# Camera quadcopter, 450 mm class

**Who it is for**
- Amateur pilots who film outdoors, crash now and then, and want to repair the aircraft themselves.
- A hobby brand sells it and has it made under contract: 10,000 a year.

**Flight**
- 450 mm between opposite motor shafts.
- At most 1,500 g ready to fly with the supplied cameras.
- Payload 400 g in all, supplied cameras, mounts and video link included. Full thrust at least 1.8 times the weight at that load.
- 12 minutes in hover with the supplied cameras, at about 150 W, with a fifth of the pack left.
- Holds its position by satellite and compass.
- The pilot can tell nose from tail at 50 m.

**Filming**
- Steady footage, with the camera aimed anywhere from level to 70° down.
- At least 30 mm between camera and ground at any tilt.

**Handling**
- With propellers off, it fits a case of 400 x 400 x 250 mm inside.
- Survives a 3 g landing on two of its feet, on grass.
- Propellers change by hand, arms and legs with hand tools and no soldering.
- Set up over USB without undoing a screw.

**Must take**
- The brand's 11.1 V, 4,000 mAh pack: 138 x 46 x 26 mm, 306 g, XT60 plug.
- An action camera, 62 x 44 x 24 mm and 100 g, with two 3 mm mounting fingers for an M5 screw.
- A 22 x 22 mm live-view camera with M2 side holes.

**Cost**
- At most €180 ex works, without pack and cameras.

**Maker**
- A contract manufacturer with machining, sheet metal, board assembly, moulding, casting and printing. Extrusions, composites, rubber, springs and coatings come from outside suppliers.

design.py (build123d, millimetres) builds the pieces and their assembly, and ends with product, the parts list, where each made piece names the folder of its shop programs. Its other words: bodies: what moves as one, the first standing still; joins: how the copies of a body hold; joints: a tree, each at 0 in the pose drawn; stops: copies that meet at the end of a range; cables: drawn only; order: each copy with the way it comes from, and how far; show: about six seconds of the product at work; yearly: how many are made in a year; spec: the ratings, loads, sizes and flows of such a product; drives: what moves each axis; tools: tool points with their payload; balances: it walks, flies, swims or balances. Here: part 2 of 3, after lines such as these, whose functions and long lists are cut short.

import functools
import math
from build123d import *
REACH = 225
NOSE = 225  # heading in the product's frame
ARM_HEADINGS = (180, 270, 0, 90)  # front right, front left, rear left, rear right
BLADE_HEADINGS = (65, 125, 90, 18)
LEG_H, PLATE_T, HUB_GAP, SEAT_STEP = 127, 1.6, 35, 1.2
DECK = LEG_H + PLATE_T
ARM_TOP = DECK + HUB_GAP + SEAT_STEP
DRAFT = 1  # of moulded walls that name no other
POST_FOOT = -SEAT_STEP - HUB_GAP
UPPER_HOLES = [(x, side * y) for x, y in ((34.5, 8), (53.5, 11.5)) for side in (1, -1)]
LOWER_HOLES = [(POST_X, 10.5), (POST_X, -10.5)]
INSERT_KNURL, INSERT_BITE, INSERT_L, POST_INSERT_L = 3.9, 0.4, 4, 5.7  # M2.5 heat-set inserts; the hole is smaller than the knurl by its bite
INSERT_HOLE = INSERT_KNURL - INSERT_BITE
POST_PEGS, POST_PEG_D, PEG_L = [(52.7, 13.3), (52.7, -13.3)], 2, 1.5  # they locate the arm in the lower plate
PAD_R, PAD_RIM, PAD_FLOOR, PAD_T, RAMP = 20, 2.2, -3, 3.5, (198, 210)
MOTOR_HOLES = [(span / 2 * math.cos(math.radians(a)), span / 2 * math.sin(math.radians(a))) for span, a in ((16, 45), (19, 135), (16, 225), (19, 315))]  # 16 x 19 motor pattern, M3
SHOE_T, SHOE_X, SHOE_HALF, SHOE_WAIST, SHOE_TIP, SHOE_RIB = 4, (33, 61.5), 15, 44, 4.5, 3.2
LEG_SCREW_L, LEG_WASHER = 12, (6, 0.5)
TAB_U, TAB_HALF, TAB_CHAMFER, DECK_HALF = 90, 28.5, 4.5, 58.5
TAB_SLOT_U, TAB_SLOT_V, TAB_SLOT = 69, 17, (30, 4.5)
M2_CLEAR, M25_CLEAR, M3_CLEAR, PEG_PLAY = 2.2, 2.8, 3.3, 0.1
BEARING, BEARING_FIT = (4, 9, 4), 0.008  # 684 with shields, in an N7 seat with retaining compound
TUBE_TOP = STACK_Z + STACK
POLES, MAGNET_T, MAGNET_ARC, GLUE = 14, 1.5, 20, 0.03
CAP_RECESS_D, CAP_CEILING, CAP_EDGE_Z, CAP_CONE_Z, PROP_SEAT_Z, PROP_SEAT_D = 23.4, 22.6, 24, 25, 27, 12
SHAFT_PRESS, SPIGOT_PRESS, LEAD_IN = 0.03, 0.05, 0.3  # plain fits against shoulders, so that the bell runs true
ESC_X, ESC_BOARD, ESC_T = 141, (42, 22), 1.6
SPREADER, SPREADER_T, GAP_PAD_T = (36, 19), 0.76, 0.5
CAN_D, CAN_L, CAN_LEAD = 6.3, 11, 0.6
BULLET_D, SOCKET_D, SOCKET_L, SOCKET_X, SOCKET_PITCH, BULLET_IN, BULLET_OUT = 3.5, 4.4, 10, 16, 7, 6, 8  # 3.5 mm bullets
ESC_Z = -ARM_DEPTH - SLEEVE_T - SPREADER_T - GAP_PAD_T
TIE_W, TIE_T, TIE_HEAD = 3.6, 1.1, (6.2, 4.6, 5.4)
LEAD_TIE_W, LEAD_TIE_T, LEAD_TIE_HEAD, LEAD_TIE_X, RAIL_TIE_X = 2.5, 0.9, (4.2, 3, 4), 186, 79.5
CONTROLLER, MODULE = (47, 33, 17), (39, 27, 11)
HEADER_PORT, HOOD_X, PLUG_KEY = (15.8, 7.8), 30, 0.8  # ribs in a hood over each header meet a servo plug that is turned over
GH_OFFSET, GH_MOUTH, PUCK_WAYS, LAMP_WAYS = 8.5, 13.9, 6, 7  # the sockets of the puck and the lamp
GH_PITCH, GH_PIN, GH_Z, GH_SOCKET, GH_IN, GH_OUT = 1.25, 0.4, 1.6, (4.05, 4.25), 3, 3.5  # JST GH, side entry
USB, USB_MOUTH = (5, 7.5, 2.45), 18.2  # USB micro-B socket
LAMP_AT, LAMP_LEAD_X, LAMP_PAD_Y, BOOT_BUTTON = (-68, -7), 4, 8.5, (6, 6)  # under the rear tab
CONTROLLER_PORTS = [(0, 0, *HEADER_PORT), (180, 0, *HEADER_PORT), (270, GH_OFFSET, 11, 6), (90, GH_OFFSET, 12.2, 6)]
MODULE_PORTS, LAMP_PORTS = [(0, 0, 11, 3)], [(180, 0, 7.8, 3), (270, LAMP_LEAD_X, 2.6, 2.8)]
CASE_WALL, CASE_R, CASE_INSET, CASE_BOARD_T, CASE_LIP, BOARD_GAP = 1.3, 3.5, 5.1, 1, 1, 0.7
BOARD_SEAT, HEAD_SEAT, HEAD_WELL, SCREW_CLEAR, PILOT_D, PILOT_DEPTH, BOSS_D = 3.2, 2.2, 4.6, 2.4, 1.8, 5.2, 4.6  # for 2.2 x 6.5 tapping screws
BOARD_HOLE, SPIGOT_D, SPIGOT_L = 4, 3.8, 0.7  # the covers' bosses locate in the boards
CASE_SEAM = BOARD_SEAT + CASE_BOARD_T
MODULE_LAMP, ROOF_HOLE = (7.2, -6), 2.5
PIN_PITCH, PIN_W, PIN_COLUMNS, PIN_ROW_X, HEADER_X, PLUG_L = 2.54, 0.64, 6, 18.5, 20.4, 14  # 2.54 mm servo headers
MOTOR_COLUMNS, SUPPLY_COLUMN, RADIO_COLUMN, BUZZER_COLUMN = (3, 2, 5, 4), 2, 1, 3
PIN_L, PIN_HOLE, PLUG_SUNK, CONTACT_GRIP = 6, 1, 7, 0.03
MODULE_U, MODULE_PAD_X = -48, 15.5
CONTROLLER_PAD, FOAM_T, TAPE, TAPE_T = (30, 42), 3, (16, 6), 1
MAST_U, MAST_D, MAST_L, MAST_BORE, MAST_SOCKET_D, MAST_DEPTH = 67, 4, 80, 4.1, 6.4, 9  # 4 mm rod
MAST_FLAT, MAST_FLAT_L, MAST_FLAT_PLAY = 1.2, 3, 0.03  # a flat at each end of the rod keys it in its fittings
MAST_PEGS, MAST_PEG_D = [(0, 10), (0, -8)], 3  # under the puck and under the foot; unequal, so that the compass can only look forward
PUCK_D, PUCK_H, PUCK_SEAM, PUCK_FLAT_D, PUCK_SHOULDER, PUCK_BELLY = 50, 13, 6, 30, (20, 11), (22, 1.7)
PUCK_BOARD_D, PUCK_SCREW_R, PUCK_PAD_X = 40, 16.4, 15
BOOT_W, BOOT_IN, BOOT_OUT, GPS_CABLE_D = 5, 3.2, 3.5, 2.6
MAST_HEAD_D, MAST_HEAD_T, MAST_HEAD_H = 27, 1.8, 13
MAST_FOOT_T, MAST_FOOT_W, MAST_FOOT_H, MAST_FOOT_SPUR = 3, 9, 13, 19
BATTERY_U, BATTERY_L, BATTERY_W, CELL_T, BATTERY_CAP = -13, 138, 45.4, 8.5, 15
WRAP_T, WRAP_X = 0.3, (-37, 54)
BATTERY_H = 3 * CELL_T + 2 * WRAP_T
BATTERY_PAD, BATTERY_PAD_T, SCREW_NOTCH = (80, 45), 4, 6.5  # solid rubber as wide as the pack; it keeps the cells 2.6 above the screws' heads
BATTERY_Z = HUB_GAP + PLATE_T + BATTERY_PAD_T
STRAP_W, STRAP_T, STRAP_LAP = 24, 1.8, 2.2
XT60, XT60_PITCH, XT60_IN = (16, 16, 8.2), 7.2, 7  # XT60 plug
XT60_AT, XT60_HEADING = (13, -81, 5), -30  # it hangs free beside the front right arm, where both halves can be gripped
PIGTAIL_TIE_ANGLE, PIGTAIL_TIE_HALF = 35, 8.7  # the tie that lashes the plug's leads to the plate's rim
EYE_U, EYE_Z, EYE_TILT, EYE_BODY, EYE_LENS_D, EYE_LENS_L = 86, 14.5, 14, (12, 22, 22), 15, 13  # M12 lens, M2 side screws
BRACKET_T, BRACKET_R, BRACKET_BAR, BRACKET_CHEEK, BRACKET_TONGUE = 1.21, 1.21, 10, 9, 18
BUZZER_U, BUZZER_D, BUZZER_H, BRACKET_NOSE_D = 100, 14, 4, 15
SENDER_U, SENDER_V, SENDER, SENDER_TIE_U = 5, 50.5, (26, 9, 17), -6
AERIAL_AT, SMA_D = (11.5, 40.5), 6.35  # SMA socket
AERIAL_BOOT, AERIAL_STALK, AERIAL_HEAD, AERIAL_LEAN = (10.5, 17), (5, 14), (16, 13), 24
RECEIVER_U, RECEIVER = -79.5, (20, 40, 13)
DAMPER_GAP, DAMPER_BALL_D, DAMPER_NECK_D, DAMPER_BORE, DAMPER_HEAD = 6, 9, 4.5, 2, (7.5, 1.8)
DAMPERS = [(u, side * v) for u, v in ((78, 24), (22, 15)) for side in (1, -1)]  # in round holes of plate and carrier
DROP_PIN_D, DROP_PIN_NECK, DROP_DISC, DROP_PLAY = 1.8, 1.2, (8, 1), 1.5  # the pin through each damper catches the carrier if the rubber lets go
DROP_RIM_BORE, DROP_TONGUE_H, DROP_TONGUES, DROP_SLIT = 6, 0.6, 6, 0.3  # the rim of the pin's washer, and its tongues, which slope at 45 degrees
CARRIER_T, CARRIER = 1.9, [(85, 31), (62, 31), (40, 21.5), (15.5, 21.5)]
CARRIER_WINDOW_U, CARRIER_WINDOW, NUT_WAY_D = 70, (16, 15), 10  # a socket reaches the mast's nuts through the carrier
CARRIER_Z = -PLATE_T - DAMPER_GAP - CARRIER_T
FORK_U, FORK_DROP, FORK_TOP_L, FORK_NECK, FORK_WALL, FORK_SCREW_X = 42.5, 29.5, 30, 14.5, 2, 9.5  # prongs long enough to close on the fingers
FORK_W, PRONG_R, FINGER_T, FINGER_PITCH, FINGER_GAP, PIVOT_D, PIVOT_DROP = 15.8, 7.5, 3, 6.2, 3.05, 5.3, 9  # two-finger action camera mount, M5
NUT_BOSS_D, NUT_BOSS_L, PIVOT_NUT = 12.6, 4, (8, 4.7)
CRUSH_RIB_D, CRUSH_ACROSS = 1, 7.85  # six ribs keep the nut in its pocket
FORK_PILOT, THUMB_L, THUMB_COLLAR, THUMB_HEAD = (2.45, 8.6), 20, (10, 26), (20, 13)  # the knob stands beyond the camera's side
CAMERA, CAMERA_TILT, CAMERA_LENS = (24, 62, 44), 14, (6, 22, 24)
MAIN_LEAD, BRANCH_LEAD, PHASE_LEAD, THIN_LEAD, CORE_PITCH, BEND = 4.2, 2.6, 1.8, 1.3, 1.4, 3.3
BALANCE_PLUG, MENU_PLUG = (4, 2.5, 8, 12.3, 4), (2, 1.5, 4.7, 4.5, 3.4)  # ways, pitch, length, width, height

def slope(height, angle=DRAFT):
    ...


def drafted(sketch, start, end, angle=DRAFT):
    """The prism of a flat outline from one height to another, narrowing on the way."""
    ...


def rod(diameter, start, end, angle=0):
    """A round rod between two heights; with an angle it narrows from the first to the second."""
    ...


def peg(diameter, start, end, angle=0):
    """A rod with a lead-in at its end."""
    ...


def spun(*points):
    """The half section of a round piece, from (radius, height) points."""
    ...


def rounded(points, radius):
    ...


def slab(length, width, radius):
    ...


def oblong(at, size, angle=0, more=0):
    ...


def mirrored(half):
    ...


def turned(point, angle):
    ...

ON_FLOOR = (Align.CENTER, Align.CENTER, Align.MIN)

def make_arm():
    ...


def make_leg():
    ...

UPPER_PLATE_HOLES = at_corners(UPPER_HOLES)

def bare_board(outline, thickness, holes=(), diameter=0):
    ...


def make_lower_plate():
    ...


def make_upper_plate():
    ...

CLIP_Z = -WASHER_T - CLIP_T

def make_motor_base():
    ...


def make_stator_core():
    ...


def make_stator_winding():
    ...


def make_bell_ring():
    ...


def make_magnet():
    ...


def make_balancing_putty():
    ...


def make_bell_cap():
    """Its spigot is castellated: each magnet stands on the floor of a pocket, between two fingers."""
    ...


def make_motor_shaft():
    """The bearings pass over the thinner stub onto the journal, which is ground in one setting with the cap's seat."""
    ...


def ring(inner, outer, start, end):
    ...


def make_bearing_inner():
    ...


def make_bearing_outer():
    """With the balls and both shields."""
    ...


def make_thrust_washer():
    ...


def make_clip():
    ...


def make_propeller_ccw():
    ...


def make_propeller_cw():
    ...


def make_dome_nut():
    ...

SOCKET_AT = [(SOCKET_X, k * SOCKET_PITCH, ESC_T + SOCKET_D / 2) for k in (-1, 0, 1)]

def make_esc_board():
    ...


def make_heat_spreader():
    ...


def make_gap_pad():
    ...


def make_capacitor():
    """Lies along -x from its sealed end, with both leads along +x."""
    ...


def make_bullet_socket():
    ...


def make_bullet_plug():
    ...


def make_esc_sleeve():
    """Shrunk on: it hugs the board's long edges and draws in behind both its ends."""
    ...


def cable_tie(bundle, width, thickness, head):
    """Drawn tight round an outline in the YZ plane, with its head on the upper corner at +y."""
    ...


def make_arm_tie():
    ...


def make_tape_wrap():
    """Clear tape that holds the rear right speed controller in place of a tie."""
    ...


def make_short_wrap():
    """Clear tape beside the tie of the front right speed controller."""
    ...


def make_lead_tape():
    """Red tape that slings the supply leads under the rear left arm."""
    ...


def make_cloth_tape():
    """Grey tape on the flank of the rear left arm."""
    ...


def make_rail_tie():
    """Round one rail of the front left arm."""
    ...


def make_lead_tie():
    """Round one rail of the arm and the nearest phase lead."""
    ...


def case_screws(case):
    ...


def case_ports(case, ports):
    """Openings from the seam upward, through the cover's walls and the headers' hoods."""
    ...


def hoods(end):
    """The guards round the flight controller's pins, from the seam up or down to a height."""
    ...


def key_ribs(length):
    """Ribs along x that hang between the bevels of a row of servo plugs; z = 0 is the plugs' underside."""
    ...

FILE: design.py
def head_wells(places):
    """The wells and holes of the screws that come from below."""
    return [Pos(x, y) * hollow for x, y in places for hollow in (rod(HEAD_WELL + 0.1, 0, HEAD_SEAT, DRAFT), rod(SCREW_CLEAR, HEAD_SEAT, BOARD_SEAT))]


def case_room(case, floor):
    """The hollow of a base or cover, from the seam to its floor."""
    with BuildPart() as room:
        add(drafted(slab(case[0] - 2 * CASE_WALL, case[1] - 2 * CASE_WALL, CASE_R - CASE_WALL), CASE_SEAM, floor))
        fillet(room.edges().group_by(Axis.Z)[-1 if floor > CASE_SEAM else 0], 0.5)
    return room.part


def case_base(case, *guards):
    length, width = case[:2]
    with BuildPart() as base:
        add([drafted(slab(length, width, CASE_R), CASE_SEAM, 0), *guards])
        add(case_room(case, CASE_WALL), mode=Mode.SUBTRACT)
        for x, y in case_screws(case):  # the board's seats fill the corners
            size = CASE_INSET + HEAD_WELL / 2 + 1 - CASE_WALL / 2
            centre = (math.copysign(length / 2 - CASE_WALL / 2 - size / 2, x), math.copysign(width / 2 - CASE_WALL / 2 - size / 2, y))
            add(drafted(Pos(*centre) * slab(size, size, CASE_R - CASE_WALL / 2), CASE_WALL - 0.2, BOARD_SEAT))
        add(head_wells(case_screws(case)), mode=Mode.SUBTRACT)
    return base.part


def case_cover(case, ports, *guards, hole=None):
    length, width, height = case
    with BuildPart() as cover:
        add([drafted(slab(length, width, CASE_R), CASE_SEAM, height), *guards])
        fillet(cover.edges().group_by(Axis.Z)[-1], 1.5)
        add(case_room(case, height - CASE_WALL), mode=Mode.SUBTRACT)
        with Locations(*case_screws(case)):
            add(rod(BOSS_D + 2 * slope(height - CASE_SEAM, 0.5), height - CASE_WALL / 2, CASE_SEAM, 0.5))
            add(rod(SPIGOT_D, CASE_SEAM, CASE_SEAM - SPIGOT_L, 3))
            add(rod(PILOT_D + 0.05, CASE_SEAM - SPIGOT_L, height - CASE_WALL, 0.5), mode=Mode.SUBTRACT)
        add(case_ports(case, ports), mode=Mode.SUBTRACT)
        if hole:
            add(Pos(*hole) * rod(ROOF_HOLE, CASE_SEAM, height), mode=Mode.SUBTRACT)
    return cover.part


def case_board_outline(case):
    return slab(case[0] - 2 * (CASE_WALL + BOARD_GAP), case[1] - 2 * (CASE_WALL + BOARD_GAP), CASE_R - CASE_WALL)


HEADER_PINS = [(PIN_ROW_X - row * PIN_PITCH, (column - (PIN_COLUMNS - 1) / 2) * PIN_PITCH, (row + 0.5) * PIN_PITCH) for column in range(PIN_COLUMNS) for row in range(3)]


def make_controller_base():
    return case_base(CONTROLLER, hoods(CASE_SEAM - CASE_WALL))


def controller_hoods():
    return hoods(CASE_SEAM + HEADER_PORT[1] + CASE_WALL)


def make_controller_cover():
    start = HEADER_X + PIN_PITCH + 0.3
    with BuildPart() as cover:
        add(case_cover(CONTROLLER, CONTROLLER_PORTS, controller_hoods()))
        with BuildPart():
            with Locations((0, 0, CASE_SEAM)), PolarLocations(start, 2):
                add(key_ribs(HOOD_X - start))
            add(controller_hoods(), mode=Mode.INTERSECT)
    return cover.part


def make_controller_board():
    with BuildPart() as board:
        add(bare_board(case_board_outline(CONTROLLER), CASE_BOARD_T, case_screws(CONTROLLER), BOARD_HOLE))
        with Locations(*[(end * x, y) for end in (1, -1) for x, y, _ in HEADER_PINS]):
            Hole(PIN_HOLE / 2)
    return board.part


def make_pin_header():
    """Three rows of bent pins in a bar; z = 0 is the board's top."""
    with BuildPart() as header:
        with Locations((HEADER_X + PIN_PITCH / 2, 0)):
            Box(PIN_PITCH, PIN_COLUMNS * PIN_PITCH, 3 * PIN_PITCH, align=ON_FLOOR)
        tip, tail = HEADER_X + PIN_PITCH + PIN_L, -CASE_BOARD_T - 0.8
        add([Solid.make_box(*size, Plane((x - PIN_W / 2, y - PIN_W / 2, low))) for x, y, z in HEADER_PINS for size, low in (((tip - x, PIN_W, PIN_W), z - PIN_W / 2), ((PIN_W, PIN_W, z - tail), tail))])
    return header.part


def make_servo_plug():
    with BuildPart() as plug:
        with Locations((PLUG_L / 2, 0)):
            Box(PLUG_L, PIN_PITCH - 0.1, 3 * PIN_PITCH, align=ON_FLOOR)
        chamfer(plug.edges().filter_by(Axis.X).group_by(Axis.Z)[-1], PLUG_KEY)
        with BuildSketch(Plane.YZ), Locations((0, 1.5 * PIN_PITCH)), GridLocations(1, PIN_PITCH, 1, 3):
            Rectangle(PIN_W - CONTACT_GRIP, PIN_W - CONTACT_GRIP)
        extrude(amount=PIN_L + 1, mode=Mode.SUBTRACT)
    return plug.part


def gh_section(ways, play=0):
    """Across a GH plug: the row of contacts, and above it the latch, which is its key."""
    half, latch, top = (ways + 1) * GH_PITCH / 2 + play, 1.5 + play, GH_Z + 1.1 + play
    side = [(half, GH_Z - 1.1 - play), (half, top), (latch, top), (latch, top + 1)]
    with BuildSketch() as section:
        Polygon(*side, *[(-y, z) for y, z in reversed(side)], align=None)
    return Plane.YZ * section.sketch


def gh_socket(ways):
    """Its mouth is at x = 0 and looks to +x; z = 0 is the board's top."""
    with BuildPart() as socket:
        Box(GH_SOCKET[0], (ways + 1) * GH_PITCH + 2, GH_SOCKET[1], align=(Align.MAX, Align.CENTER, Align.MIN))
        extrude(gh_section(ways, 0.05), GH_IN, dir=(-1, 0, 0), mode=Mode.SUBTRACT)
        with BuildSketch(Plane.YZ.offset(-GH_IN)), Locations((0, GH_Z)), GridLocations(GH_PITCH, 1, ways, 1):
            Rectangle(GH_PIN, GH_PIN)
        extrude(amount=GH_IN - 0.5)
    return socket.part


def gh_plug(ways):
    with BuildPart() as plug:
        extrude(Pos(-GH_IN) * gh_section(ways), GH_IN + GH_OUT, dir=(1, 0, 0))
        with BuildSketch(Plane.YZ.offset(-GH_IN)), Locations((0, GH_Z)), GridLocations(GH_PITCH, 1, ways, 1):
            Rectangle(GH_PIN - CONTACT_GRIP, GH_PIN - CONTACT_GRIP)
        extrude(amount=GH_IN, mode=Mode.SUBTRACT)
    return plug.part


def make_puck_socket():
    return gh_socket(PUCK_WAYS)


def make_puck_plug():
    return gh_plug(PUCK_WAYS)


def make_lamp_socket():
    return gh_socket(LAMP_WAYS)


def make_lamp_plug():
    return gh_plug(LAMP_WAYS)


def make_module_base():
    return case_base(MODULE)


def make_module_cover():
    return case_cover(MODULE, MODULE_PORTS, hole=MODULE_LAMP)


def make_module_board():
    return bare_board(case_board_outline(MODULE), CASE_BOARD_T, case_screws(MODULE), BOARD_HOLE)


def make_lamp_cover():
    """Clear, so that the lamps show from below, from behind and from both sides. A pin reaches the boot button through its roof."""
    return case_cover(MODULE, LAMP_PORTS, hole=BOOT_BUTTON)


def make_lamp_board():
    return make_module_board()


def make_usb_socket():
    """Its mouth is at x = 0 and looks to +x; z = 0 is the board's top."""
    length, width, height = USB

    def shell(wall):
        side = [(width / 2 - 0.9 - wall / 2, wall), (width / 2 - wall, 0.9 + wall / 2), (width / 2 - wall, height - wall)]
        return Plane.YZ * rounded(side + [(-y, z) for y, z in reversed(side)], 0.3)

    with BuildPart() as socket:
        extrude(shell(0), length, dir=(-1, 0, 0))
        extrude(shell(0.3), length - 1.4, dir=(-1, 0, 0), mode=Mode.SUBTRACT)
        with Locations((-length, 0, height - 0.9)):  # the tongue
            Box(length - 0.8, 5, 0.6, align=(Align.MIN, Align.CENTER, Align.CENTER))
    return socket.part


PUCK_SCREWS = [turned((PUCK_SCREW_R, 0), angle) for angle in (60, 180, 300)]


def puck_body(wall, upper):
    """One half of the puck; with a wall, the room in it."""
    rim = (PUCK_D / 2 - wall, PUCK_SEAM)
    with BuildPart() as body:
        with BuildSketch(Plane.XZ):
            with BuildLine():
                if upper:
                    shoulder = TangentArc(rim, (PUCK_SHOULDER[0] - wall * 0.3, PUCK_SHOULDER[1] - wall), tangent=(-slope(1, 3), 1))
                    TangentArc((0, PUCK_H - wall), shoulder @ 1, tangent=(1, 0))
                    Polyline((0, PUCK_H - wall), (0, PUCK_SEAM), rim)
                else:
                    belly = TangentArc(rim, (PUCK_BELLY[0] - wall * 0.5, PUCK_BELLY[1] + wall * 0.9), tangent=(-slope(1, 3), -1))
                    TangentArc((PUCK_FLAT_D / 2, wall), belly @ 1, tangent=(1, 0))
                    Polyline((PUCK_FLAT_D / 2, wall), (0, wall), (0, PUCK_SEAM), rim)
            make_face()
        revolve(axis=Axis.Z)
    return body.part


def boot_notch(way):
    """Half of the opening for the cable's boot, above or below the seam."""
    return drafted(Pos(PUCK_D / 2 - 2) * slab(8, BOOT_W + 0.1, 0.3), PUCK_SEAM, PUCK_SEAM + way * BOOT_W / 2 * 0.8)


def make_puck_base():
    with BuildPart() as base:
        add(puck_body(0, False))
        add(puck_body(CASE_WALL, False), mode=Mode.SUBTRACT)
        with BuildPart():
            with Locations(*PUCK_SCREWS):
                add(rod(HEAD_WELL + 2.2, 0.6, BOARD_SEAT, DRAFT))
            add(puck_body(CASE_WALL / 2, False), mode=Mode.INTERSECT)
        add([*head_wells(PUCK_SCREWS), boot_notch(-1)], mode=Mode.SUBTRACT)
        with Locations(*MAST_PEGS):
            add(peg(MAST_PEG_D, 0, -PEG_L))
    return base.part


def make_puck_cover():
    with BuildPart() as cover:
        add(puck_body(0, True))
        add(puck_body(CASE_WALL, True), mode=Mode.SUBTRACT)
        with Locations(*PUCK_SCREWS):
            add(rod(BOSS_D + 0.1, PUCK_SHOULDER[1] - 0.2, CASE_SEAM, 0.5))
            add(rod(SPIGOT_D, CASE_SEAM, CASE_SEAM - SPIGOT_L, 3))
            add(rod(PILOT_D + 0.05, CASE_SEAM - SPIGOT_L, CASE_SEAM + PILOT_DEPTH + 0.6, 0.5), mode=Mode.SUBTRACT)
        add(boot_notch(1), mode=Mode.SUBTRACT)
    return cover.part


def puck_board_outline():
    with BuildSketch() as outline:
        Circle(PUCK_BOARD_D / 2)
    return outline.sketch


def make_puck_board():
    return bare_board(puck_board_outline(), CASE_BOARD_T, PUCK_SCREWS, BOARD_HOLE)


def make_cable_boot():
    """Along +x from the puck's rim; the shells close on its neck, between its flange and its head."""
    with BuildPart() as boot:
        with Locations((-BOOT_IN / 2, 0)):
            Box(BOOT_IN, BOOT_W, BOOT_W * 0.8)
        with Locations((0.4 - BOOT_IN, 0, 0.8)):
            Box(0.8, BOOT_W + 2.4, BOOT_W * 0.4)
        with Locations((BOOT_OUT / 2, 0)):
            Box(BOOT_OUT, BOOT_W + 1.4, BOOT_W + 0.4)
        fillet(boot.edges().filter_by(Axis.X).group_by(Axis.X)[-1], 1.5)
        add(Rot(Y=90) * rod(GPS_CABLE_D, -BOOT_IN, BOOT_OUT), mode=Mode.SUBTRACT)
    return boot.part


def mast_socket(start, end):
    """The tapered socket of a mast fitting, flared where it leaves the plate."""
    way, top = math.copysign(1, end - start), MAST_SOCKET_D / 2
    root = top + slope(abs(end - start), 2)
    with BuildPart() as socket:
        with BuildSketch(Plane.XZ):
            with BuildLine():
                flare = TangentArc((root + 1.2, start), (root, start + 1.1 * way), tangent=(-1, 0))
                Polyline(flare @ 1, (top, end), (0, end), (0, start - way), (root + 1.2, start - way), flare @ 0)
            make_face()
        revolve(axis=Axis.Z)
    return socket.part


def mast_bore(mouth, floor):
    """The drilled seat of the rod, with a lead-in."""
    return [rod(MAST_BORE, mouth, floor), rod(MAST_BORE + 2 * LEAD_IN, mouth, mouth + math.copysign(LEAD_IN, floor - mouth), 45)]


def mast_key(floor):
    """The cored D-shaped hole that takes the rod's flat, from the floor of the seat out to the fitting's face."""
    with BuildSketch() as section:
        Circle(MAST_BORE / 2)
        with Locations((MAST_FLAT + MAST_FLAT_PLAY + MAST_D / 2, 0)):
            Rectangle(MAST_D, MAST_D, mode=Mode.SUBTRACT)
    return drafted(section.sketch, floor, 0, -5)


def mast_head_casting():
    with BuildPart() as head:
        add(rod(MAST_HEAD_D, 0, -MAST_HEAD_T, 3))
        add(mast_socket(-MAST_HEAD_T, -MAST_HEAD_H))
        add(mast_key(MAST_DEPTH - MAST_HEAD_H), mode=Mode.SUBTRACT)
        with Locations(*MAST_PEGS):
            add(rod(MAST_PEG_D + PEG_PLAY, 0, -MAST_HEAD_T, -7), mode=Mode.SUBTRACT)
    return head.part


def make_mast_head():
    with BuildPart() as head:
        add(mast_head_casting())
        add(mast_bore(-MAST_HEAD_H, MAST_DEPTH - MAST_HEAD_H), mode=Mode.SUBTRACT)
    return head.part


def mast_foot_casting():
    with BuildSketch() as cross:
        SlotOverall(2 * TAB_SLOT_V + MAST_FOOT_W, MAST_FOOT_W, rotation=90)
        SlotOverall(MAST_FOOT_SPUR, MAST_FOOT_W)
        fillet([v for v in cross.vertices() if abs(abs(v.X) - abs(v.Y)) < 0.01], 0.45)
    with BuildPart() as foot:
        add(drafted(cross.sketch, 0, MAST_FOOT_T, 3))
        add(mast_socket(MAST_FOOT_T, MAST_FOOT_H))
        with Locations((0, TAB_SLOT_V), (0, -TAB_SLOT_V)):
            add(rod(M3_CLEAR + 0.4, MAST_FOOT_T, 0, 5), mode=Mode.SUBTRACT)
        add(mast_key(MAST_FOOT_H - MAST_DEPTH), mode=Mode.SUBTRACT)
        with Locations(*MAST_PEGS):  # they pass through the camera's bracket into the plate
            add(peg(MAST_PEG_D, 0, -BRACKET_T - PEG_L, 3))
    return foot.part


def make_mast_foot():
    with BuildPart() as foot:
        add(mast_foot_casting())
        add(mast_bore(MAST_FOOT_H, MAST_FOOT_H - MAST_DEPTH), mode=Mode.SUBTRACT)
    return foot.part


def make_mast():
    with BuildPart() as mast:
        add(rod(MAST_D, 0, MAST_L))
        chamfer(mast.edges().filter_by(GeomType.CIRCLE), LEAD_IN)
        with Locations((MAST_FLAT + MAST_D / 2, 0, 0), (MAST_FLAT + MAST_D / 2, 0, MAST_L)):
            Box(MAST_D, MAST_D, 2 * MAST_FLAT_L, mode=Mode.SUBTRACT)
    return mast.part


def make_controller_pad():
    return bare_board(slab(*CONTROLLER_PAD, 2), FOAM_T)


def make_tape_strip():
    return bare_board(slab(*TAPE, 1), TAPE_T)


RECEIVER_BAY = Location((0, PLUG_SUNK - RECEIVER[1] / 2, RECEIVER[2] / 2 - 1.5 * PIN_PITCH), (0, 0, -90))


def make_receiver():
    with BuildPart() as receiver:
        extrude(slab(*RECEIVER[:2], 2), RECEIVER[2])
        fillet(receiver.edges().group_by(Axis.Z)[-1], 1)
        with Locations((0, -RECEIVER[1] / 2, RECEIVER[2] / 2)):  # the bay for the servo plugs
            Box(PIN_COLUMNS * PIN_PITCH + 0.2, 2 * PLUG_SUNK, 3 * PIN_PITCH, mode=Mode.SUBTRACT)
        with BuildSketch(Plane.XZ.offset(RECEIVER[1] / 2 - PLUG_SUNK)), Locations((0, RECEIVER[2] / 2)), GridLocations(PIN_PITCH, PIN_PITCH, PIN_COLUMNS, 3):
            Rectangle(PIN_W, PIN_W)
        extrude(amount=PIN_L)
        add(RECEIVER_BAY * key_ribs(PLUG_SUNK))
    return receiver.part


# ---------------------------------------------------------------- battery


def battery_pad_outline():
    """Notched round the four screws that lie under the pack."""
    with BuildSketch() as pad:
        RectangleRounded(*BATTERY_PAD, 2)
        for u, v in UPPER_PLATE_HOLES:
            if abs(v) < BATTERY_W / 2:
                add(oblong((u, v + math.copysign(SCREW_NOTCH, v)), (3 * SCREW_NOTCH, SCREW_NOTCH), 90), mode=Mode.SUBTRACT)
    return pad.sketch


def make_battery_pad():
    return bare_board(battery_pad_outline(), BATTERY_PAD_T)


def make_cell():
    with BuildPart() as cell:
        with Locations((-BATTERY_CAP / 2, 0)):
            Box(BATTERY_L - BATTERY_CAP, BATTERY_W, CELL_T, align=ON_FLOOR)
        fillet(cell.edges() - cell.edges().group_by(Axis.X)[-1], 2)
    return cell.part


def make_battery_cap():
    """The taped end over the cells' tabs, where the leads leave."""
    with BuildPart() as cap:
        with Locations(((BATTERY_L - BATTERY_CAP) / 2, 0)):
            Box(BATTERY_CAP, BATTERY_W, 3 * CELL_T, align=ON_FLOOR)
        fillet(cap.edges() - cap.edges().group_by(Axis.X)[0], 2)
    return cap.part


def make_battery_wrap():
    with BuildPart() as wrap:
        with BuildSketch(Plane.YZ.offset(WRAP_X[0])), Locations((0, BATTERY_H / 2)):
            RectangleRounded(BATTERY_W + 2 * WRAP_T, BATTERY_H, 2 + WRAP_T)
            RectangleRounded(BATTERY_W, 3 * CELL_T, 2, mode=Mode.SUBTRACT)
        extrude(amount=WRAP_X[1] - WRAP_X[0])
    return wrap.part


def make_strap():
    """Round the battery and through the upper plate's slots; z = 0 is the plate's underside. Its end laps over the top and down the left side."""
    top, half, lap = PLATE_T + BATTERY_PAD_T + BATTERY_H, BATTERY_W / 2 + WRAP_T, STRAP_T + STRAP_LAP
    with BuildPart() as strap:
        with BuildSketch(Plane.YZ):
            with BuildLine():
                crown = ThreePointArc((-half, top - 1), (0, top + lap + 1.5), (half + 1.5, top - 1))
                Polyline(crown @ 1, (half + lap, top - 6), (half + lap + 3, PLATE_T + 0.5), (half, PLATE_T + 0.5), (-half, top - 6), crown @ 0)
            make_face()
            with Locations((0, top / 2)):
                RectangleRounded(2 * (half + STRAP_T), top + 2 * STRAP_T, 2 + WRAP_T + STRAP_T)
                RectangleRounded(2 * half, top, 2 + WRAP_T, mode=Mode.SUBTRACT)
        extrude(amount=STRAP_W / 2, both=True)
    return strap.part


def xt60_outline(inset):
    width, thick = XT60[1] / 2 - inset, XT60[2] / 2 - inset
    return Plane.YZ * rounded([(width, thick), (2.5 - width, thick), (-width, thick - 2.5), (-width, 2.5 - thick), (2.5 - width, -thick), (width, -thick)], 0.4)


def make_main_plug():
    """The aircraft's half, open toward +x, with its two pins."""
    with BuildPart() as plug:
        extrude(xt60_outline(0), XT60[0], dir=(1, 0, 0))
        extrude(Pos(XT60[0]) * xt60_outline(0.8), XT60_IN, dir=(-1, 0, 0), mode=Mode.SUBTRACT)
        with Locations(*[Location((0, side * XT60_PITCH / 2, 0), (0, 90, 0)) for side in (1, -1)]):
            add(rod(BULLET_D, 0, XT60[0] - 1))
    return plug.part


def make_battery_plug():
    with BuildPart() as plug:
        extrude(xt60_outline(0), XT60[0] - XT60_IN, dir=(1, 0, 0))
        extrude(xt60_outline(0.8), XT60_IN, dir=(-1, 0, 0))
        with Locations(*[Location((0, side * XT60_PITCH / 2, 0), (0, 90, 0)) for side in (1, -1)]):
            add(rod(BULLET_D - CONTACT_GRIP, -XT60_IN, 0), mode=Mode.SUBTRACT)
    return plug.part


def make_pigtail_tie():
    """Aslant round the plate's rim and the main plug's two leads; z = 0 is the leads' top."""
    under = -MAIN_LEAD - 0.2 - PLATE_T
    return cable_tie([(PIGTAIL_TIE_HALF, 0), (PIGTAIL_TIE_HALF, under), (-PIGTAIL_TIE_HALF, under), (-PIGTAIL_TIE_HALF, 0)], TIE_W, TIE_T, TIE_HEAD)


def lead_plug(ways, pitch, length, width, height):
    """A small plug at the end of a lead, along +x, with two keying ribs."""
    with BuildPart() as plug:
        Box(length, width, height, align=(Align.MIN, Align.CENTER, Align.CENTER))
        with Locations(*[(length / 2, side * (ways - 1) * pitch / 2, height / 2) for side in (1, -1)]):
            Box(length - 2, pitch / 3, height / 3)
        with BuildSketch(Plane.YZ.offset(length)), GridLocations(pitch, 1, ways, 1):
            Rectangle(0.4 * pitch, 0.4 * pitch)
        extrude(amount=-length / 2, mode=Mode.SUBTRACT)
    return plug.part


def make_balance_plug():
    return lead_plug(*BALANCE_PLUG)


def make_menu_plug():
    return lead_plug(*MENU_PLUG)


# ---------------------------------------------------------------- cameras


def bracket_base():
    """The flat part of the small camera's bracket, about the mast: a bar for the screws, a tongue, and a nose for the buzzer."""
    front, flat = EYE_U - MAST_U, EYE_BODY[1] / 2 - BRACKET_R
    with BuildSketch() as base:
        SlotOverall(2 * TAB_SLOT_V + BRACKET_BAR, BRACKET_BAR, rotation=90)
        with Locations(((front - MAST_FOOT_SPUR / 2) / 2, 0)):
            RectangleRounded(front + MAST_FOOT_SPUR / 2, BRACKET_TONGUE, 1.5)
        fillet([v for v in base.vertices() if abs(abs(v.X) - BRACKET_BAR / 2) < 0.01 and abs(abs(v.Y) - BRACKET_TONGUE / 2) < 0.01], 1)
        with Locations((front, 0)):
            Rectangle(BRACKET_CHEEK, 2 * flat)
        with Locations(((front + BUZZER_U - MAST_U) / 2, 0)):
            SlotCenterToCenter(BUZZER_U - EYE_U, BRACKET_NOSE_D)
        fillet([v for v in base.vertices() if abs(v.X - front - BRACKET_CHEEK / 2) < 0.01 and abs(v.Y) < flat - 1], 1)
    return base.sketch


def make_camera_bracket():
    front, inside = EYE_U - MAST_U, EYE_BODY[1] / 2
    with BuildPart() as bracket:
        with BuildSketch(Plane.YZ.offset(front)), Locations((0, EYE_Z)):
            RectangleRounded(2 * (inside + BRACKET_T), 2 * EYE_Z, BRACKET_R + BRACKET_T)
            RectangleRounded(2 * inside, 2 * (EYE_Z - BRACKET_T), BRACKET_R, mode=Mode.SUBTRACT)
        extrude(amount=BRACKET_CHEEK / 2, both=True)
        extrude(Plane.XZ * oblong((front, 0), (2 * EYE_Z + BRACKET_CHEEK, BRACKET_CHEEK), 90), 2 * inside, both=True, mode=Mode.INTERSECT)
        extrude(bracket_base(), BRACKET_T)
        with Locations((0, TAB_SLOT_V), (0, -TAB_SLOT_V)):
            Hole(M3_CLEAR / 2)
        with Locations(*MAST_PEGS):
            Hole((MAST_PEG_D + PEG_PLAY) / 2)
        add(Location((front, 0, EYE_Z), (90, 0, 0)) * rod(M2_CLEAR, -2 * inside, 2 * inside), mode=Mode.SUBTRACT)
    return bracket.part


def make_small_camera():
    depth, width, height = EYE_BODY
    lens, tip = EYE_LENS_D / 2, depth / 2 + EYE_LENS_L
    with BuildPart() as camera:
        Box(depth, width, height)
        fillet(camera.edges().filter_by(Axis.X), 3)
        chamfer(camera.edges().group_by(Axis.X)[-1], 1)
        with BuildSketch():
            Polygon((0, 0), (0, lens + 1), (depth / 2 + 3, lens + 1), (depth / 2 + 3, 6), (depth / 2 + 5, 6), (depth / 2 + 5, lens + 0.5), (depth / 2 + 7, lens + 0.5), (depth / 2 + 7, 6), (tip - 5, 6), (tip - 4, lens),
                    (tip - 0.5, lens), (tip, lens - 0.5), (tip, lens - 1.5), (tip - 1.5, 4), (tip - 0.8, 2.2), (tip - 0.5, 0), align=None)
        revolve(axis=Axis.X)
        for side in (1, -1):
            add(Rot(X=90) * rod(2, side * width / 2, side * (width / 2 - 4)), mode=Mode.SUBTRACT)  # tapped M2
    return camera.part


def make_buzzer():
    """Hangs by its back, with the sound hole downward."""
    with BuildPart() as buzzer:
        add(rod(BUZZER_D, 0, -BUZZER_H))
        fillet(buzzer.edges().group_by(Axis.Z)[0], 0.8)
        add(rod(2, -BUZZER_H, -BUZZER_H / 2), mode=Mode.SUBTRACT)
    return buzzer.part


def make_transmitter():
    """Stands on its edge; the elbow of its socket reaches down through the lower plate's window."""
    elbow = (AERIAL_AT[0] - SENDER_U, AERIAL_AT[1] - SENDER_V)
    with BuildPart() as sender:
        Box(*SENDER, align=ON_FLOOR)
        fillet(sender.edges().filter_by(Axis.X), 1.2)
        with Locations((elbow[0], elbow[1] + 2, 5)):
            Box(7, 11, 7)
        add(Pos(*elbow) * rod(SMA_D, 2, -TAPE_T - PLATE_T - 7))
    return sender.part


def make_sender_tie():
    """Round the transmitter and the strip of plate outside its window."""
    inner, outer, top, edge, under = SENDER_V - SENDER[1] / 2, SENDER_V + SENDER[1] / 2, TAPE_T + SENDER[2], DECK_HALF + 0.1, -PLATE_T - 0.1
    return cable_tie([(inner, top), (outer, top), (edge, 0.1), (edge, under), (inner, under)], LEAD_TIE_W, LEAD_TIE_T, LEAD_TIE_HEAD)


def make_aerial():
    """A capped cloverleaf on a stiff stalk; z = 0 is the mouth of its SMA plug."""
    lean = Location((0, 0, 1.5 - AERIAL_BOOT[1]), (0, -AERIAL_LEAN, 0))
    with BuildPart() as aerial:
        add(rod(AERIAL_BOOT[0], 0, -AERIAL_BOOT[1]))
        chamfer(aerial.edges().filter_by(GeomType.CIRCLE), 1)
        with BuildPart(mode=Mode.PRIVATE) as head:
            add(rod(AERIAL_HEAD[0], -AERIAL_STALK[1], -AERIAL_STALK[1] - AERIAL_HEAD[1]))
            fillet(head.edges().filter_by(GeomType.CIRCLE), 2)
            add(rod(AERIAL_STALK[0], 0, -AERIAL_STALK[1]))
        add(lean * head.part)
        add(rod(SMA_D, 0, -6.5), mode=Mode.SUBTRACT)
    return aerial.part


def make_damper():
    """A hollow rubber ball with a neck and a head at each end; z = 0 is the lower plate's top."""
    bore, neck, head, upper, lower = DAMPER_BORE / 2, DAMPER_NECK_D / 2, DAMPER_HEAD[0] / 2, -PLATE_T, -PLATE_T - DAMPER_GAP
    with BuildPart() as damper:
        with BuildSketch(Plane.XZ):
            with BuildLine():
                for plate, far, way in ((upper, 0, 1), (lower, CARRIER_Z, -1)):
                    Polyline((head - 0.3, plate), (neck, plate), (neck, far), (head, far), (head - 1, far + way * DAMPER_HEAD[1]), (bore, far + way * DAMPER_HEAD[1]), (bore, plate))
                ThreePointArc((head - 0.3, upper), (DAMPER_BALL_D / 2, (upper + lower) / 2), (head - 0.3, lower))
                ThreePointArc((bore, upper), (DAMPER_BALL_D / 2 - 1.5, (upper + lower) / 2), (bore, lower))
            make_face()
        revolve(axis=Axis.Z)
    return damper.part


DROP_WASHER_Z = CARRIER_Z - DAMPER_HEAD[1] - DROP_PLAY - DROP_DISC[1]
DROP_TONGUE_Z = DROP_DISC[1] - DROP_TONGUE_H - (DROP_RIM_BORE - DROP_PIN_D) / 2  # the tongues' feet, from the rim's underside


def make_drop_pin():
    """Its head lies on the damper's; its washer snaps into the neck, clear of the carrier."""
    shank, neck, head, top, barb = DROP_PIN_D / 2, DROP_PIN_NECK / 2, DROP_DISC[0] / 2, DAMPER_HEAD[1], DROP_WASHER_Z + DROP_TONGUE_Z
    catch = barb + DROP_DISC[1]
    with BuildPart() as pin:
        revolve(spun((0, top + DROP_DISC[1]), (head - LEAD_IN, top + DROP_DISC[1]), (head, top + DROP_DISC[1] - LEAD_IN), (head, top), (shank, top), (shank, catch), (neck, catch),
                     (neck, barb), (shank, barb), (shank, barb - 0.5), (neck / 2, barb - 2), (0, barb - 2)), Axis.Z)
    return pin.part


def make_drop_washer():
    """A rim round a cone that is slit into springy tongues. The pin's barb bends them aside on its way in; under load they stand on it as struts."""
    neck, shank, rim, top = DROP_PIN_NECK / 2, DROP_PIN_D / 2, DROP_RIM_BORE / 2, DROP_DISC[1]
    with BuildPart() as washer:
        revolve(spun((neck, DROP_TONGUE_Z), (shank, DROP_TONGUE_Z), (rim + DROP_TONGUE_H, top), (rim, top), (neck, top - rim + neck)), Axis.Z)
        with PolarLocations(0, DROP_TONGUES // 2, angular_range=180):
            Box(DROP_DISC[0], DROP_SLIT, DROP_DISC[0], mode=Mode.SUBTRACT)
        add(ring(DROP_RIM_BORE, DROP_DISC[0], 0, top))
    return washer.part


FORK_SCREWS = [(FORK_SCREW_X, 0), (-FORK_SCREW_X, 0)]
CARRIER_HOLES = [(at, DAMPER_NECK_D) for at in DAMPERS] + [((FORK_U + x, y), M3_CLEAR) for x, y in FORK_SCREWS] + [((MAST_U, side * TAB_SLOT_V), NUT_WAY_D) for side in (1, -1)]


def carrier_outline():
    with BuildSketch() as plate:
        add(rounded(mirrored(CARRIER), 4))
        with Locations((CARRIER_WINDOW_U, 0)):
            RectangleRounded(*CARRIER_WINDOW, 3, mode=Mode.SUBTRACT)
    return plate.sketch


def make_camera_carrier():
    with BuildPart() as carrier:
        extrude(carrier_outline(), CARRIER_T, dir=(0, 0, 1))
        for at, diameter in CARRIER_HOLES:
            with Locations(at):
                Hole(diameter / 2)
    return carrier.part


FORK_CHEEK = FORK_W / 2 - slope(FORK_DROP - THUMB_COLLAR[0] / 2, 0.5)  # where the thumb screw's collar bears
AT_PIVOT = Location((0, 0, -FORK_DROP), (90, 0, 0))  # its z runs along the pivot, toward the nut


def fork_hollows():
    """The room in the neck, round two bosses, and their pilot holes."""
    inside, floor = FORK_W - 2 * FORK_WALL, FORK_WALL - FORK_NECK
    room = drafted(slab(2 * FORK_SCREW_X - 6.4, inside, 1.5), 0, floor)
    return [room, *[Pos(x, y) * rod(FORK_PILOT[0], 0, -FORK_PILOT[1], 0.5) for x, y in FORK_SCREWS], *[drafted(Pos(x, side * 4.45) * slab(4.4, 2.6, 0.8), 0, -FORK_PILOT[1]) for x, _ in FORK_SCREWS for side in (1, -1)]]

def pivot_hollows():
    """The pivot's hole, and the nut's pocket with a crush rib on each flat."""
    mouth = FORK_CHEEK + NUT_BOSS_L
    with BuildSketch() as hexagon:
        RegularPolygon(PIVOT_NUT[0] / 2 + 0.12, 6, major_radius=False)
    with BuildPart() as pocket:
        add(drafted(hexagon.sketch, mouth, FORK_CHEEK))
        with PolarLocations((CRUSH_ACROSS + CRUSH_RIB_D) / 2, 6, 30):
            add(peg(CRUSH_RIB_D, FORK_CHEEK, mouth, 0.5), mode=Mode.SUBTRACT)
    return [AT_PIVOT * rod(PIVOT_D + 0.2, FORK_CHEEK, -FORK_W / 2, 0.5), AT_PIVOT * pocket.part]


def make_camera_fork():
    lean = math.degrees(math.acos(PRONG_R / math.hypot(FORK_TOP_L / 2, FORK_DROP))) - math.degrees(math.atan2(FORK_DROP, FORK_TOP_L / 2))
    x, z = turned((PRONG_R, 0), -lean)
    with BuildPart() as fork:
        add(drafted(slab(FORK_TOP_L + 4, FORK_W, 1), 0, -FORK_DROP - PRONG_R - 1, 0.5))
        with BuildSketch(Plane.XZ):
            with BuildLine():
                Polyline((x, z - FORK_DROP), (FORK_TOP_L / 2, 0), (-FORK_TOP_L / 2, 0), (-x, z - FORK_DROP))
                ThreePointArc((-x, z - FORK_DROP), (0, -FORK_DROP - PRONG_R), (x, z - FORK_DROP))
            make_face()
        extrude(amount=FORK_W, both=True, mode=Mode.INTERSECT)
        with Locations((0, FINGER_PITCH / 2), (0, -FINGER_PITCH / 2)):
            add(drafted(slab(FORK_TOP_L, FINGER_GAP + 2 * slope(2 * PRONG_R + 1, 0.5), 0.5), -FORK_DROP - PRONG_R - 1, -FORK_NECK, 0.5), mode=Mode.SUBTRACT)
        add(AT_PIVOT * rod(NUT_BOSS_D, FORK_CHEEK - 0.5, FORK_CHEEK + NUT_BOSS_L, DRAFT))
        add(fork_hollows() + pivot_hollows(), mode=Mode.SUBTRACT)
    return fork.part


CAMERA_MID = -PIVOT_DROP - CAMERA[2] / 2


def make_action_camera():
    """Hangs head down by its two fingers; the origin is their pivot."""
    depth, width, height = CAMERA
    with BuildPart() as camera:
        with Locations((0, 0, CAMERA_MID)):
            Box(depth, width, height)
        fillet(camera.edges().filter_by(Axis.X), 4)
        chamfer(camera.faces().filter_by(Axis.X).edges(), 0.8)
        with BuildSketch(Plane.YZ.offset(-depth / 2)), Locations((0, CAMERA_MID)):  # screen
            RectangleRounded(width - 10, height - 10, 1.5)
        extrude(amount=0.3, mode=Mode.SUBTRACT)
        with BuildSketch(Plane.XY.offset(CAMERA_MID - height / 2)), Locations((0, width / 4)):  # shutter button
            RectangleRounded(11, 13, 3)
        extrude(amount=-0.7)
        for side in (1, -1):
            with BuildSketch(Plane.XZ.offset(side * FINGER_PITCH / 2)):
                Circle(PRONG_R)
                Rectangle(2 * PRONG_R, PIVOT_DROP, align=(Align.CENTER, Align.MAX))
                Circle(PIVOT_D / 2, mode=Mode.SUBTRACT)
            extrude(amount=FINGER_T / 2, both=True)
    return camera.part


def make_action_lens():
    length, width, height = CAMERA_LENS
    with BuildPart() as lens:
        add(Rot(Y=90) * drafted(slab(height, width, 3), 0, length, 3))
        chamfer(lens.edges().group_by(Axis.X)[-1], 0.6)
        add(Rot(Y=90) * drafted(slab(height - 4, width - 4, 2), length, length - 0.4), mode=Mode.SUBTRACT)
        add(Rot(Y=90) * rod(13, length, length - 1.8, 50), mode=Mode.SUBTRACT)
    return lens.part


# ---------------------------------------------------------------- standard parts


def cap_screw(diameter, length, head, key):
    """ISO 4762."""
    with BuildPart() as screw:
        c = diameter * 0.12
        revolve(spun((0, -length), (diameter / 2 - c, -length), (diameter / 2, c - length), (diameter / 2, 0), (head / 2, 0), (head / 2, diameter * 0.9), (head / 2 - diameter * 0.08, diameter), (0, diameter)), Axis.Z)
        with BuildSketch(Plane.XY.offset(diameter)):
            RegularPolygon(key / 2, 6, major_radius=False)
        extrude(amount=-0.55 * diameter, mode=Mode.SUBTRACT)
    return screw.part


def make_plate_screw():
    """ISO 7380 M2.5 x 6."""
    with BuildPart() as screw:
        with BuildSketch(Plane.XZ):
            with BuildLine():
                Polyline((0.95, 1.4), (0, 1.4), (0, -6), (0.95, -6), (1.25, -5.7), (1.25, 0), (2.35, 0), (2.35, 0.3))
                RadiusArc((0.95, 1.4), (2.35, 0.3), 2.6)
            make_face()
        revolve(axis=Axis.Z)
        with BuildSketch(Plane.XY.offset(1.4)):
            RegularPolygon(0.75, 6, major_radius=False)
        extrude(amount=-1, mode=Mode.SUBTRACT)
    return screw.part


def make_leg_screw():
    """An M2.5 x 12 cap screw whose captive washer spreads its load on the leg's shoe; z = 0 is the washer's underside."""
    with BuildPart() as screw:
        add(Pos(Z=LEG_WASHER[1]) * cap_screw(2.5, LEG_SCREW_L, 4.5, 2))
        add(rod(LEG_WASHER[0], 0, LEG_WASHER[1]))
    return screw.part


def tapping_screw(diameter, length, head, height):
    with BuildPart() as screw:
        revolve(spun((0, -length), (0.2, -length), (diameter / 2, 0.8 * diameter - length), (diameter / 2, 0), (head / 2, 0), (head / 2, 0.58 * height), (head / 3, height), (0, height)), Axis.Z)
        with Locations((0, 0, height)), PolarLocations(0, 2, angular_range=180):
            Box(head / 2, diameter / 4, height, mode=Mode.SUBTRACT)
    return screw.part


def hex_nut(diameter, flats, height):
    """ISO 4032."""
    with BuildPart() as nut:
        with BuildSketch():
            RegularPolygon(flats / 2, 6, major_radius=False)
        extrude(amount=height)
        revolve(spun((diameter / 2, 0), (flats / 2, 0), (flats * 0.6, flats * 0.07), (flats * 0.6, height - flats * 0.07), (flats / 2, height), (diameter / 2, height)), Axis.Z, mode=Mode.INTERSECT)
    return nut.part


def make_lock_nut():
    """ISO 10511 M3."""
    with BuildPart() as nut:
        add(hex_nut(3, 5.5, 2.4))
        revolve(spun((1.5, 2.4), (2.6, 2.4), (2.6, 3.6), (2.2, 4), (1.5, 4)), Axis.Z)
    return nut.part


def make_thumb_screw():
    with BuildPart() as screw:
        add([rod(5, 0, -THUMB_L), rod(THUMB_COLLAR[0], 0, THUMB_COLLAR[1]), rod(THUMB_HEAD[0], THUMB_COLLAR[1], THUMB_COLLAR[1] + THUMB_HEAD[1])])
        with PolarLocations(THUMB_HEAD[0] / 2 + 1.5, 6):
            add(rod(7, THUMB_COLLAR[1], THUMB_COLLAR[1] + THUMB_HEAD[1]), mode=Mode.SUBTRACT)
    return screw.part


# ---------------------------------------------------------------- places

FLIP = Rot(X=180)
AIRFRAME = Location((0, 0, DECK), (0, 0, NOSE))
ARMS = [Location((0, 0, ARM_TOP), (0, 0, heading)) for heading in ARM_HEADINGS]
LEGS = [Location((0, 0, LEG_H), (0, 0, heading)) for heading in ARM_HEADINGS]
MOTORS = [arm * Pos(REACH, 0, PAD_FLOOR) for arm in ARMS]
ROTORS = [motor * Rot(Z=blade - heading) for motor, blade, heading in zip(MOTORS, BLADE_HEADINGS, ARM_HEADINGS)]
PROPS = [rotor * Pos(Z=PROP_SEAT_Z) for rotor in ROTORS]
BEARINGS = [motor * Pos(Z=z) for motor in MOTORS for z in (0, TUBE_TOP - BEARING[2])]
ESCS = [arm * Pos(ESC_X, 0, ESC_Z) * FLIP for arm in ARMS]  # parts downward; the heat spreader faces the wash that comes through the truss
SOCKETS = [esc * Location(at, (0, 90, 0)) for esc in ESCS for at in SOCKET_AT]
TIES = [arm * Location((ESC_X, 0, 0), (0, 0, turn)) for arm, turn in zip(ARMS, (180, 0, 180))]
LEAD_TIES = [ARMS[0] * Pos(LEAD_TIE_X), ARMS[2] * Pos(LEAD_TIE_X) * Rot(Z=180)]
AT_CONTROLLER = AIRFRAME * Location((0, 0, FOAM_T), (0, 0, 90))  # its +x end, with the motor outputs, looks to the left
AT_MODULE = AIRFRAME * Pos(MODULE_U, 0, TAPE_T)
AT_LAMP = AIRFRAME * Pos(*LAMP_AT, -PLATE_T - TAPE_T) * FLIP
MAST_Z = BRACKET_T + MAST_FOOT_H - MAST_DEPTH - MAST_FLAT_L
AT_PUCK = AIRFRAME * Pos(MAST_U, 0, MAST_Z + MAST_L - MAST_FLAT_L - MAST_DEPTH + MAST_HEAD_H)
AT_RECEIVER = AIRFRAME * Pos(RECEIVER_U, 0, TAPE_T)
AT_SENDER = AIRFRAME * Pos(SENDER_U, SENDER_V, TAPE_T)
AT_BRACKET = AIRFRAME * Pos(MAST_U)
AT_EYE = AIRFRAME * Location((EYE_U, 0, EYE_Z), (0, EYE_TILT, 0))
AT_BATTERY = AIRFRAME * Pos(BATTERY_U, 0, BATTERY_Z)
AT_XT60 = AIRFRAME * Location(XT60_AT, (0, 0, XT60_HEADING))
AT_FORK = AIRFRAME * Pos(FORK_U, 0, CARRIER_Z)
AT_CAMERA = AT_FORK * Location((0, 0, -FORK_DROP), (0, CAMERA_TILT, 0))
AT_BALANCE_PLUG = AIRFRAME * Location((76, 7, 38), (0, 0, 90))
AT_MENU_PLUG = AIRFRAME * Location((95.5, 13.5, 3), (0, 25, -10))
HEADERS = [AT_CONTROLLER * Location((0, 0, CASE_SEAM), (0, 0, turn)) for turn in (0, 180)]


def column(number):
    return (number - (PIN_COLUMNS + 1) / 2) * PIN_PITCH


PLUGS = [HEADERS[0] * Pos(HEADER_X + PIN_PITCH, column(n)) for n in MOTOR_COLUMNS] + [HEADERS[1] * Pos(HEADER_X + PIN_PITCH, column(n)) for n in (RADIO_COLUMN, SUPPLY_COLUMN)]
PLUGS += [AT_RECEIVER * RECEIVER_BAY * Pos(0, column(PIN_COLUMNS)), HEADERS[1] * Pos(HEADER_X + PIN_PITCH, column(BUZZER_COLUMN))]
AT_PUCK_PLUG, AT_LAMP_PLUG = [AT_CONTROLLER * Rot(Z=turn) * Pos(GH_MOUTH, offset, CASE_SEAM) for turn, offset, _, _ in CONTROLLER_PORTS[2:]]
STRIPS = [AIRFRAME * Location((u, v, 0), (0, 0, turn)) for u, v, turn in ((MODULE_U + 13, 0, 90), (MODULE_U - 11, 0, 90), (RECEIVER_U + 6, 0, 90), (RECEIVER_U - 6, 0, 90), (SENDER_U, SENDER_V + 0.5, 0))]
STRIPS += [AT_LAMP * Location((x, -1, -TAPE_T), (0, 0, 90)) for x in (8, -8)]
CASE_SCREWS = [place * Pos(x, y, HEAD_SEAT) * FLIP for place, holes in ((AT_CONTROLLER, case_screws(CONTROLLER)), (AT_MODULE, case_screws(MODULE)), (AT_PUCK, PUCK_SCREWS), (AT_LAMP, case_screws(MODULE)))
               for x, y in holes]
MAST_BOLTS = [AIRFRAME * Pos(MAST_U, side * TAB_SLOT_V) for side in (1, -1)]

if __name__ == "__main__":
    arm, leg, insert, post_insert = make_arm(), make_leg(), ring(2.5, INSERT_HOLE, -INSERT_L, 0), ring(2.5, INSERT_HOLE, -POST_INSERT_L, 0)
    putty, module_base, drop_pin, drop_washer = make_balancing_putty(), make_module_base(), make_drop_pin(), make_drop_washer()
    top_screw, leg_screw, m3_screw = make_plate_screw(), make_leg_screw(), cap_screw(3, 8, 5.5, 2.5)
    base, core, winding, inner, outer = make_motor_base(), make_stator_core(), make_stator_winding(), make_bearing_inner(), make_bearing_outer()
    bell_ring, magnet, cap, shaft, washer, clip, dome = make_bell_ring(), make_magnet(), make_bell_cap(), make_motor_shaft(), make_thrust_washer(), make_clip(), make_dome_nut()
    esc, spreader, gap_pad, can, socket, bullet = make_esc_board(), make_heat_spreader(), make_gap_pad(), make_capacitor(), make_bullet_socket(), make_bullet_plug()
    sleeve, tie, lead_tie, header, plug, strip = make_esc_sleeve(), make_arm_tie(), make_lead_tie(), make_pin_header(), make_servo_plug(), make_tape_strip()
    cell, damper, case_screw, fork_screw = make_cell(), make_damper(), tapping_screw(2.2, 6.5, 4.2, 1.8), tapping_screw(2.9, 9.5, 5.5, 2.4)
    eye_screw, mast_screw, m3_washer, m3_nut = cap_screw(2, 4, 3.8, 1.5), cap_screw(3, 12, 5.5, 2.5), ring(3.2, 7, 0, 0.5), make_lock_nut()
    assembly = Compound(children=[
        AIRFRAME * Pos(Z=-PLATE_T) * make_lower_plate(),  # Lower plate-1
        AIRFRAME * Pos(Z=HUB_GAP) * make_upper_plate(),  # Upper plate-1
        *[place * arm for place in ARMS[:2]],  # White arm
        *[place * arm for place in ARMS[2:]],  # Red arm
        *[place * leg for place in LEGS],  # Leg
        *[place * Pos(x, y, -SEAT_STEP) * insert for place in ARMS for x, y in UPPER_HOLES],  # Insert
        *[place * Pos(x, y, POST_FOOT) * FLIP * post_insert for place in ARMS for x, y in LOWER_HOLES],  # Post insert
        *[place * Pos(x, y, PLATE_T - SEAT_STEP) * top_screw for place in ARMS for x, y in UPPER_HOLES],  # Plate screw
        *[place * Pos(x, y, -SHOE_T) * FLIP * leg_screw for place in LEGS for x, y in LOWER_HOLES],  # Leg screw
        *[place * Pos(x, y, -PAD_T) * FLIP * m3_screw for place in MOTORS for x, y in MOTOR_HOLES],  # Motor screw
        *[place * base for place in MOTORS],  # Motor base
        *[place * core for place in MOTORS],  # Stator core
        *[place * winding for place in MOTORS],  # Stator winding
        *[place * outer for place in BEARINGS],  # Bearing outer ring
        *[place * inner for place in BEARINGS],  # Bearing inner ring
        *[place * bell_ring for place in ROTORS],  # Bell ring
        *[place * Rot(Z=360 * pole / POLES) * magnet for place in ROTORS for pole in range(POLES)],  # Magnet
        *[place * cap for place in ROTORS],  # Bell cap
        *[place * putty for place in ROTORS],  # Balancing putty
        *[place * shaft for place in ROTORS[0::2]],  # Right-hand shaft
        *[place * shaft for place in ROTORS[1::2]],  # Left-hand shaft
        *[place * washer for place in ROTORS],  # Thrust washer
        *[place * Pos(Z=CLIP_Z) * clip for place in ROTORS],  # E-clip
        *[place * make_propeller_ccw() for place in PROPS[0::2]],  # Anticlockwise propeller
        *[place * make_propeller_cw() for place in PROPS[1::2]],  # Clockwise propeller
        *[place * dome for place in PROPS[0::2]],  # Silver dome nut
        *[place * dome for place in PROPS[1::2]],  # Black dome nut
        *[place * esc for place in ESCS],  # Speed controller board
        *[place * Pos(Z=-GAP_PAD_T) * gap_pad for place in ESCS],  # Thermal pad
        *[place * Pos(Z=-GAP_PAD_T - SPREADER_T) * spreader for place in ESCS],  # Heat spreader
        *[place * Pos(-ESC_BOARD[0] / 2 - 0.5, 0, ESC_T + CAN_LEAD / 2) * can for place in ESCS],  # Capacitor
        *[place * socket for place in SOCKETS],  # Bullet socket
        *[place * Pos(Z=SOCKET_L) * bullet for place in SOCKETS],  # Bullet plug
        *[place * sleeve for place in ESCS],  # Shrink sleeve
        *[place * tie for place in TIES],  # Cable tie
        ARMS[3] * make_tape_wrap(),  # Tape wrap-1
        *[place * lead_tie for place in LEAD_TIES],  # Lead tie
        ARMS[0] * make_short_wrap(),  # Short wrap-1
        ARMS[1] * Pos(RAIL_TIE_X) * make_rail_tie(),  # Rail tie-1
        ARMS[2] * make_lead_tape(),  # Lead tape-1
        ARMS[2] * make_cloth_tape(),  # Cloth tape-1
        AIRFRAME * make_controller_pad(),  # Controller pad-1
        AT_CONTROLLER * make_controller_base(),  # Controller base-1
        AT_CONTROLLER * Pos(Z=BOARD_SEAT) * make_controller_board(),  # Flight controller board-1
        AT_CONTROLLER * make_controller_cover(),  # Controller cover-1
        *[place * header for place in HEADERS],  # Pin header
        *[place * plug for place in PLUGS],  # Servo plug
        AT_PUCK_PLUG * make_puck_socket(),  # Puck socket-1
        AT_PUCK_PLUG * make_puck_plug(),  # Puck plug-1
        AT_LAMP_PLUG * make_lamp_socket(),  # Lamp socket-1
        AT_LAMP_PLUG * make_lamp_plug(),  # Lamp plug-1
        AT_LAMP * module_base,  # Lamp base-1
        AT_LAMP * Pos(Z=BOARD_SEAT) * make_lamp_board(),  # Lamp board-1
        AT_LAMP * Rot(Z=180) * Pos(USB_MOUTH, 0, CASE_SEAM) * make_usb_socket(),  # USB socket-1
        AT_LAMP * make_lamp_cover(),  # Lamp cover-1
        AT_MODULE * module_base,  # Power module base-1
        AT_MODULE * Pos(Z=BOARD_SEAT) * make_module_board(),  # Power module board-1
        AT_MODULE * make_module_cover(),  # Power module cover-1
        AT_PUCK * make_puck_base(),  # Puck base-1
        AT_PUCK * Pos(Z=BOARD_SEAT) * make_puck_board(),  # Satellite receiver board-1
        AT_PUCK * make_puck_cover(),  # Puck cover-1
        AT_PUCK * Pos(PUCK_D / 2, 0, PUCK_SEAM) * make_cable_boot(),  # Cable boot-1
        *[place * case_screw for place in CASE_SCREWS],  # Case screw
        AT_PUCK * make_mast_head(),  # Mast head-1
        AT_BRACKET * Pos(Z=MAST_Z) * make_mast(),  # Mast-1
        AT_BRACKET * Pos(Z=BRACKET_T) * make_mast_foot(),  # Mast foot-1
        *[place * Pos(Z=BRACKET_T + MAST_FOOT_T) * mast_screw for place in MAST_BOLTS],  # Mast screw
        *[place * Pos(Z=-PLATE_T) * FLIP * m3_washer for place in MAST_BOLTS],  # Mast washer
        *[place * Pos(Z=-PLATE_T - 0.5) * FLIP * m3_nut for place in MAST_BOLTS],  # Mast nut
        *[place * strip for place in STRIPS],  # Tape strip
        AT_RECEIVER * make_receiver(),  # Radio receiver-1
        AT_SENDER * make_transmitter(),  # Video transmitter-1
        AIRFRAME * Pos(SENDER_TIE_U) * make_sender_tie(),  # Transmitter tie-1
        AIRFRAME * Location((*AERIAL_AT, -PLATE_T - 0.5), (0, 0, 135)) * make_aerial(),  # Video antenna-1
        AT_BRACKET * make_camera_bracket(),  # Camera bracket-1
        AIRFRAME * Pos(BUZZER_U) * make_buzzer(),  # Buzzer-1
        AT_EYE * make_small_camera(),  # Small camera-1
        *[AT_EYE * Rot(X=turn) * Pos(Z=EYE_BODY[1] / 2 + BRACKET_T) * eye_screw for turn in (90, -90)],  # Camera screw
        AT_MENU_PLUG * make_menu_plug(),  # Menu plug-1
        *[AIRFRAME * Pos(u, v) * damper for u, v in DAMPERS],  # Damper
        *[AIRFRAME * Pos(u, v) * drop_pin for u, v in DAMPERS],  # Anti-drop pin
        *[AIRFRAME * Pos(u, v, DROP_WASHER_Z) * drop_washer for u, v in DAMPERS],  # Anti-drop washer
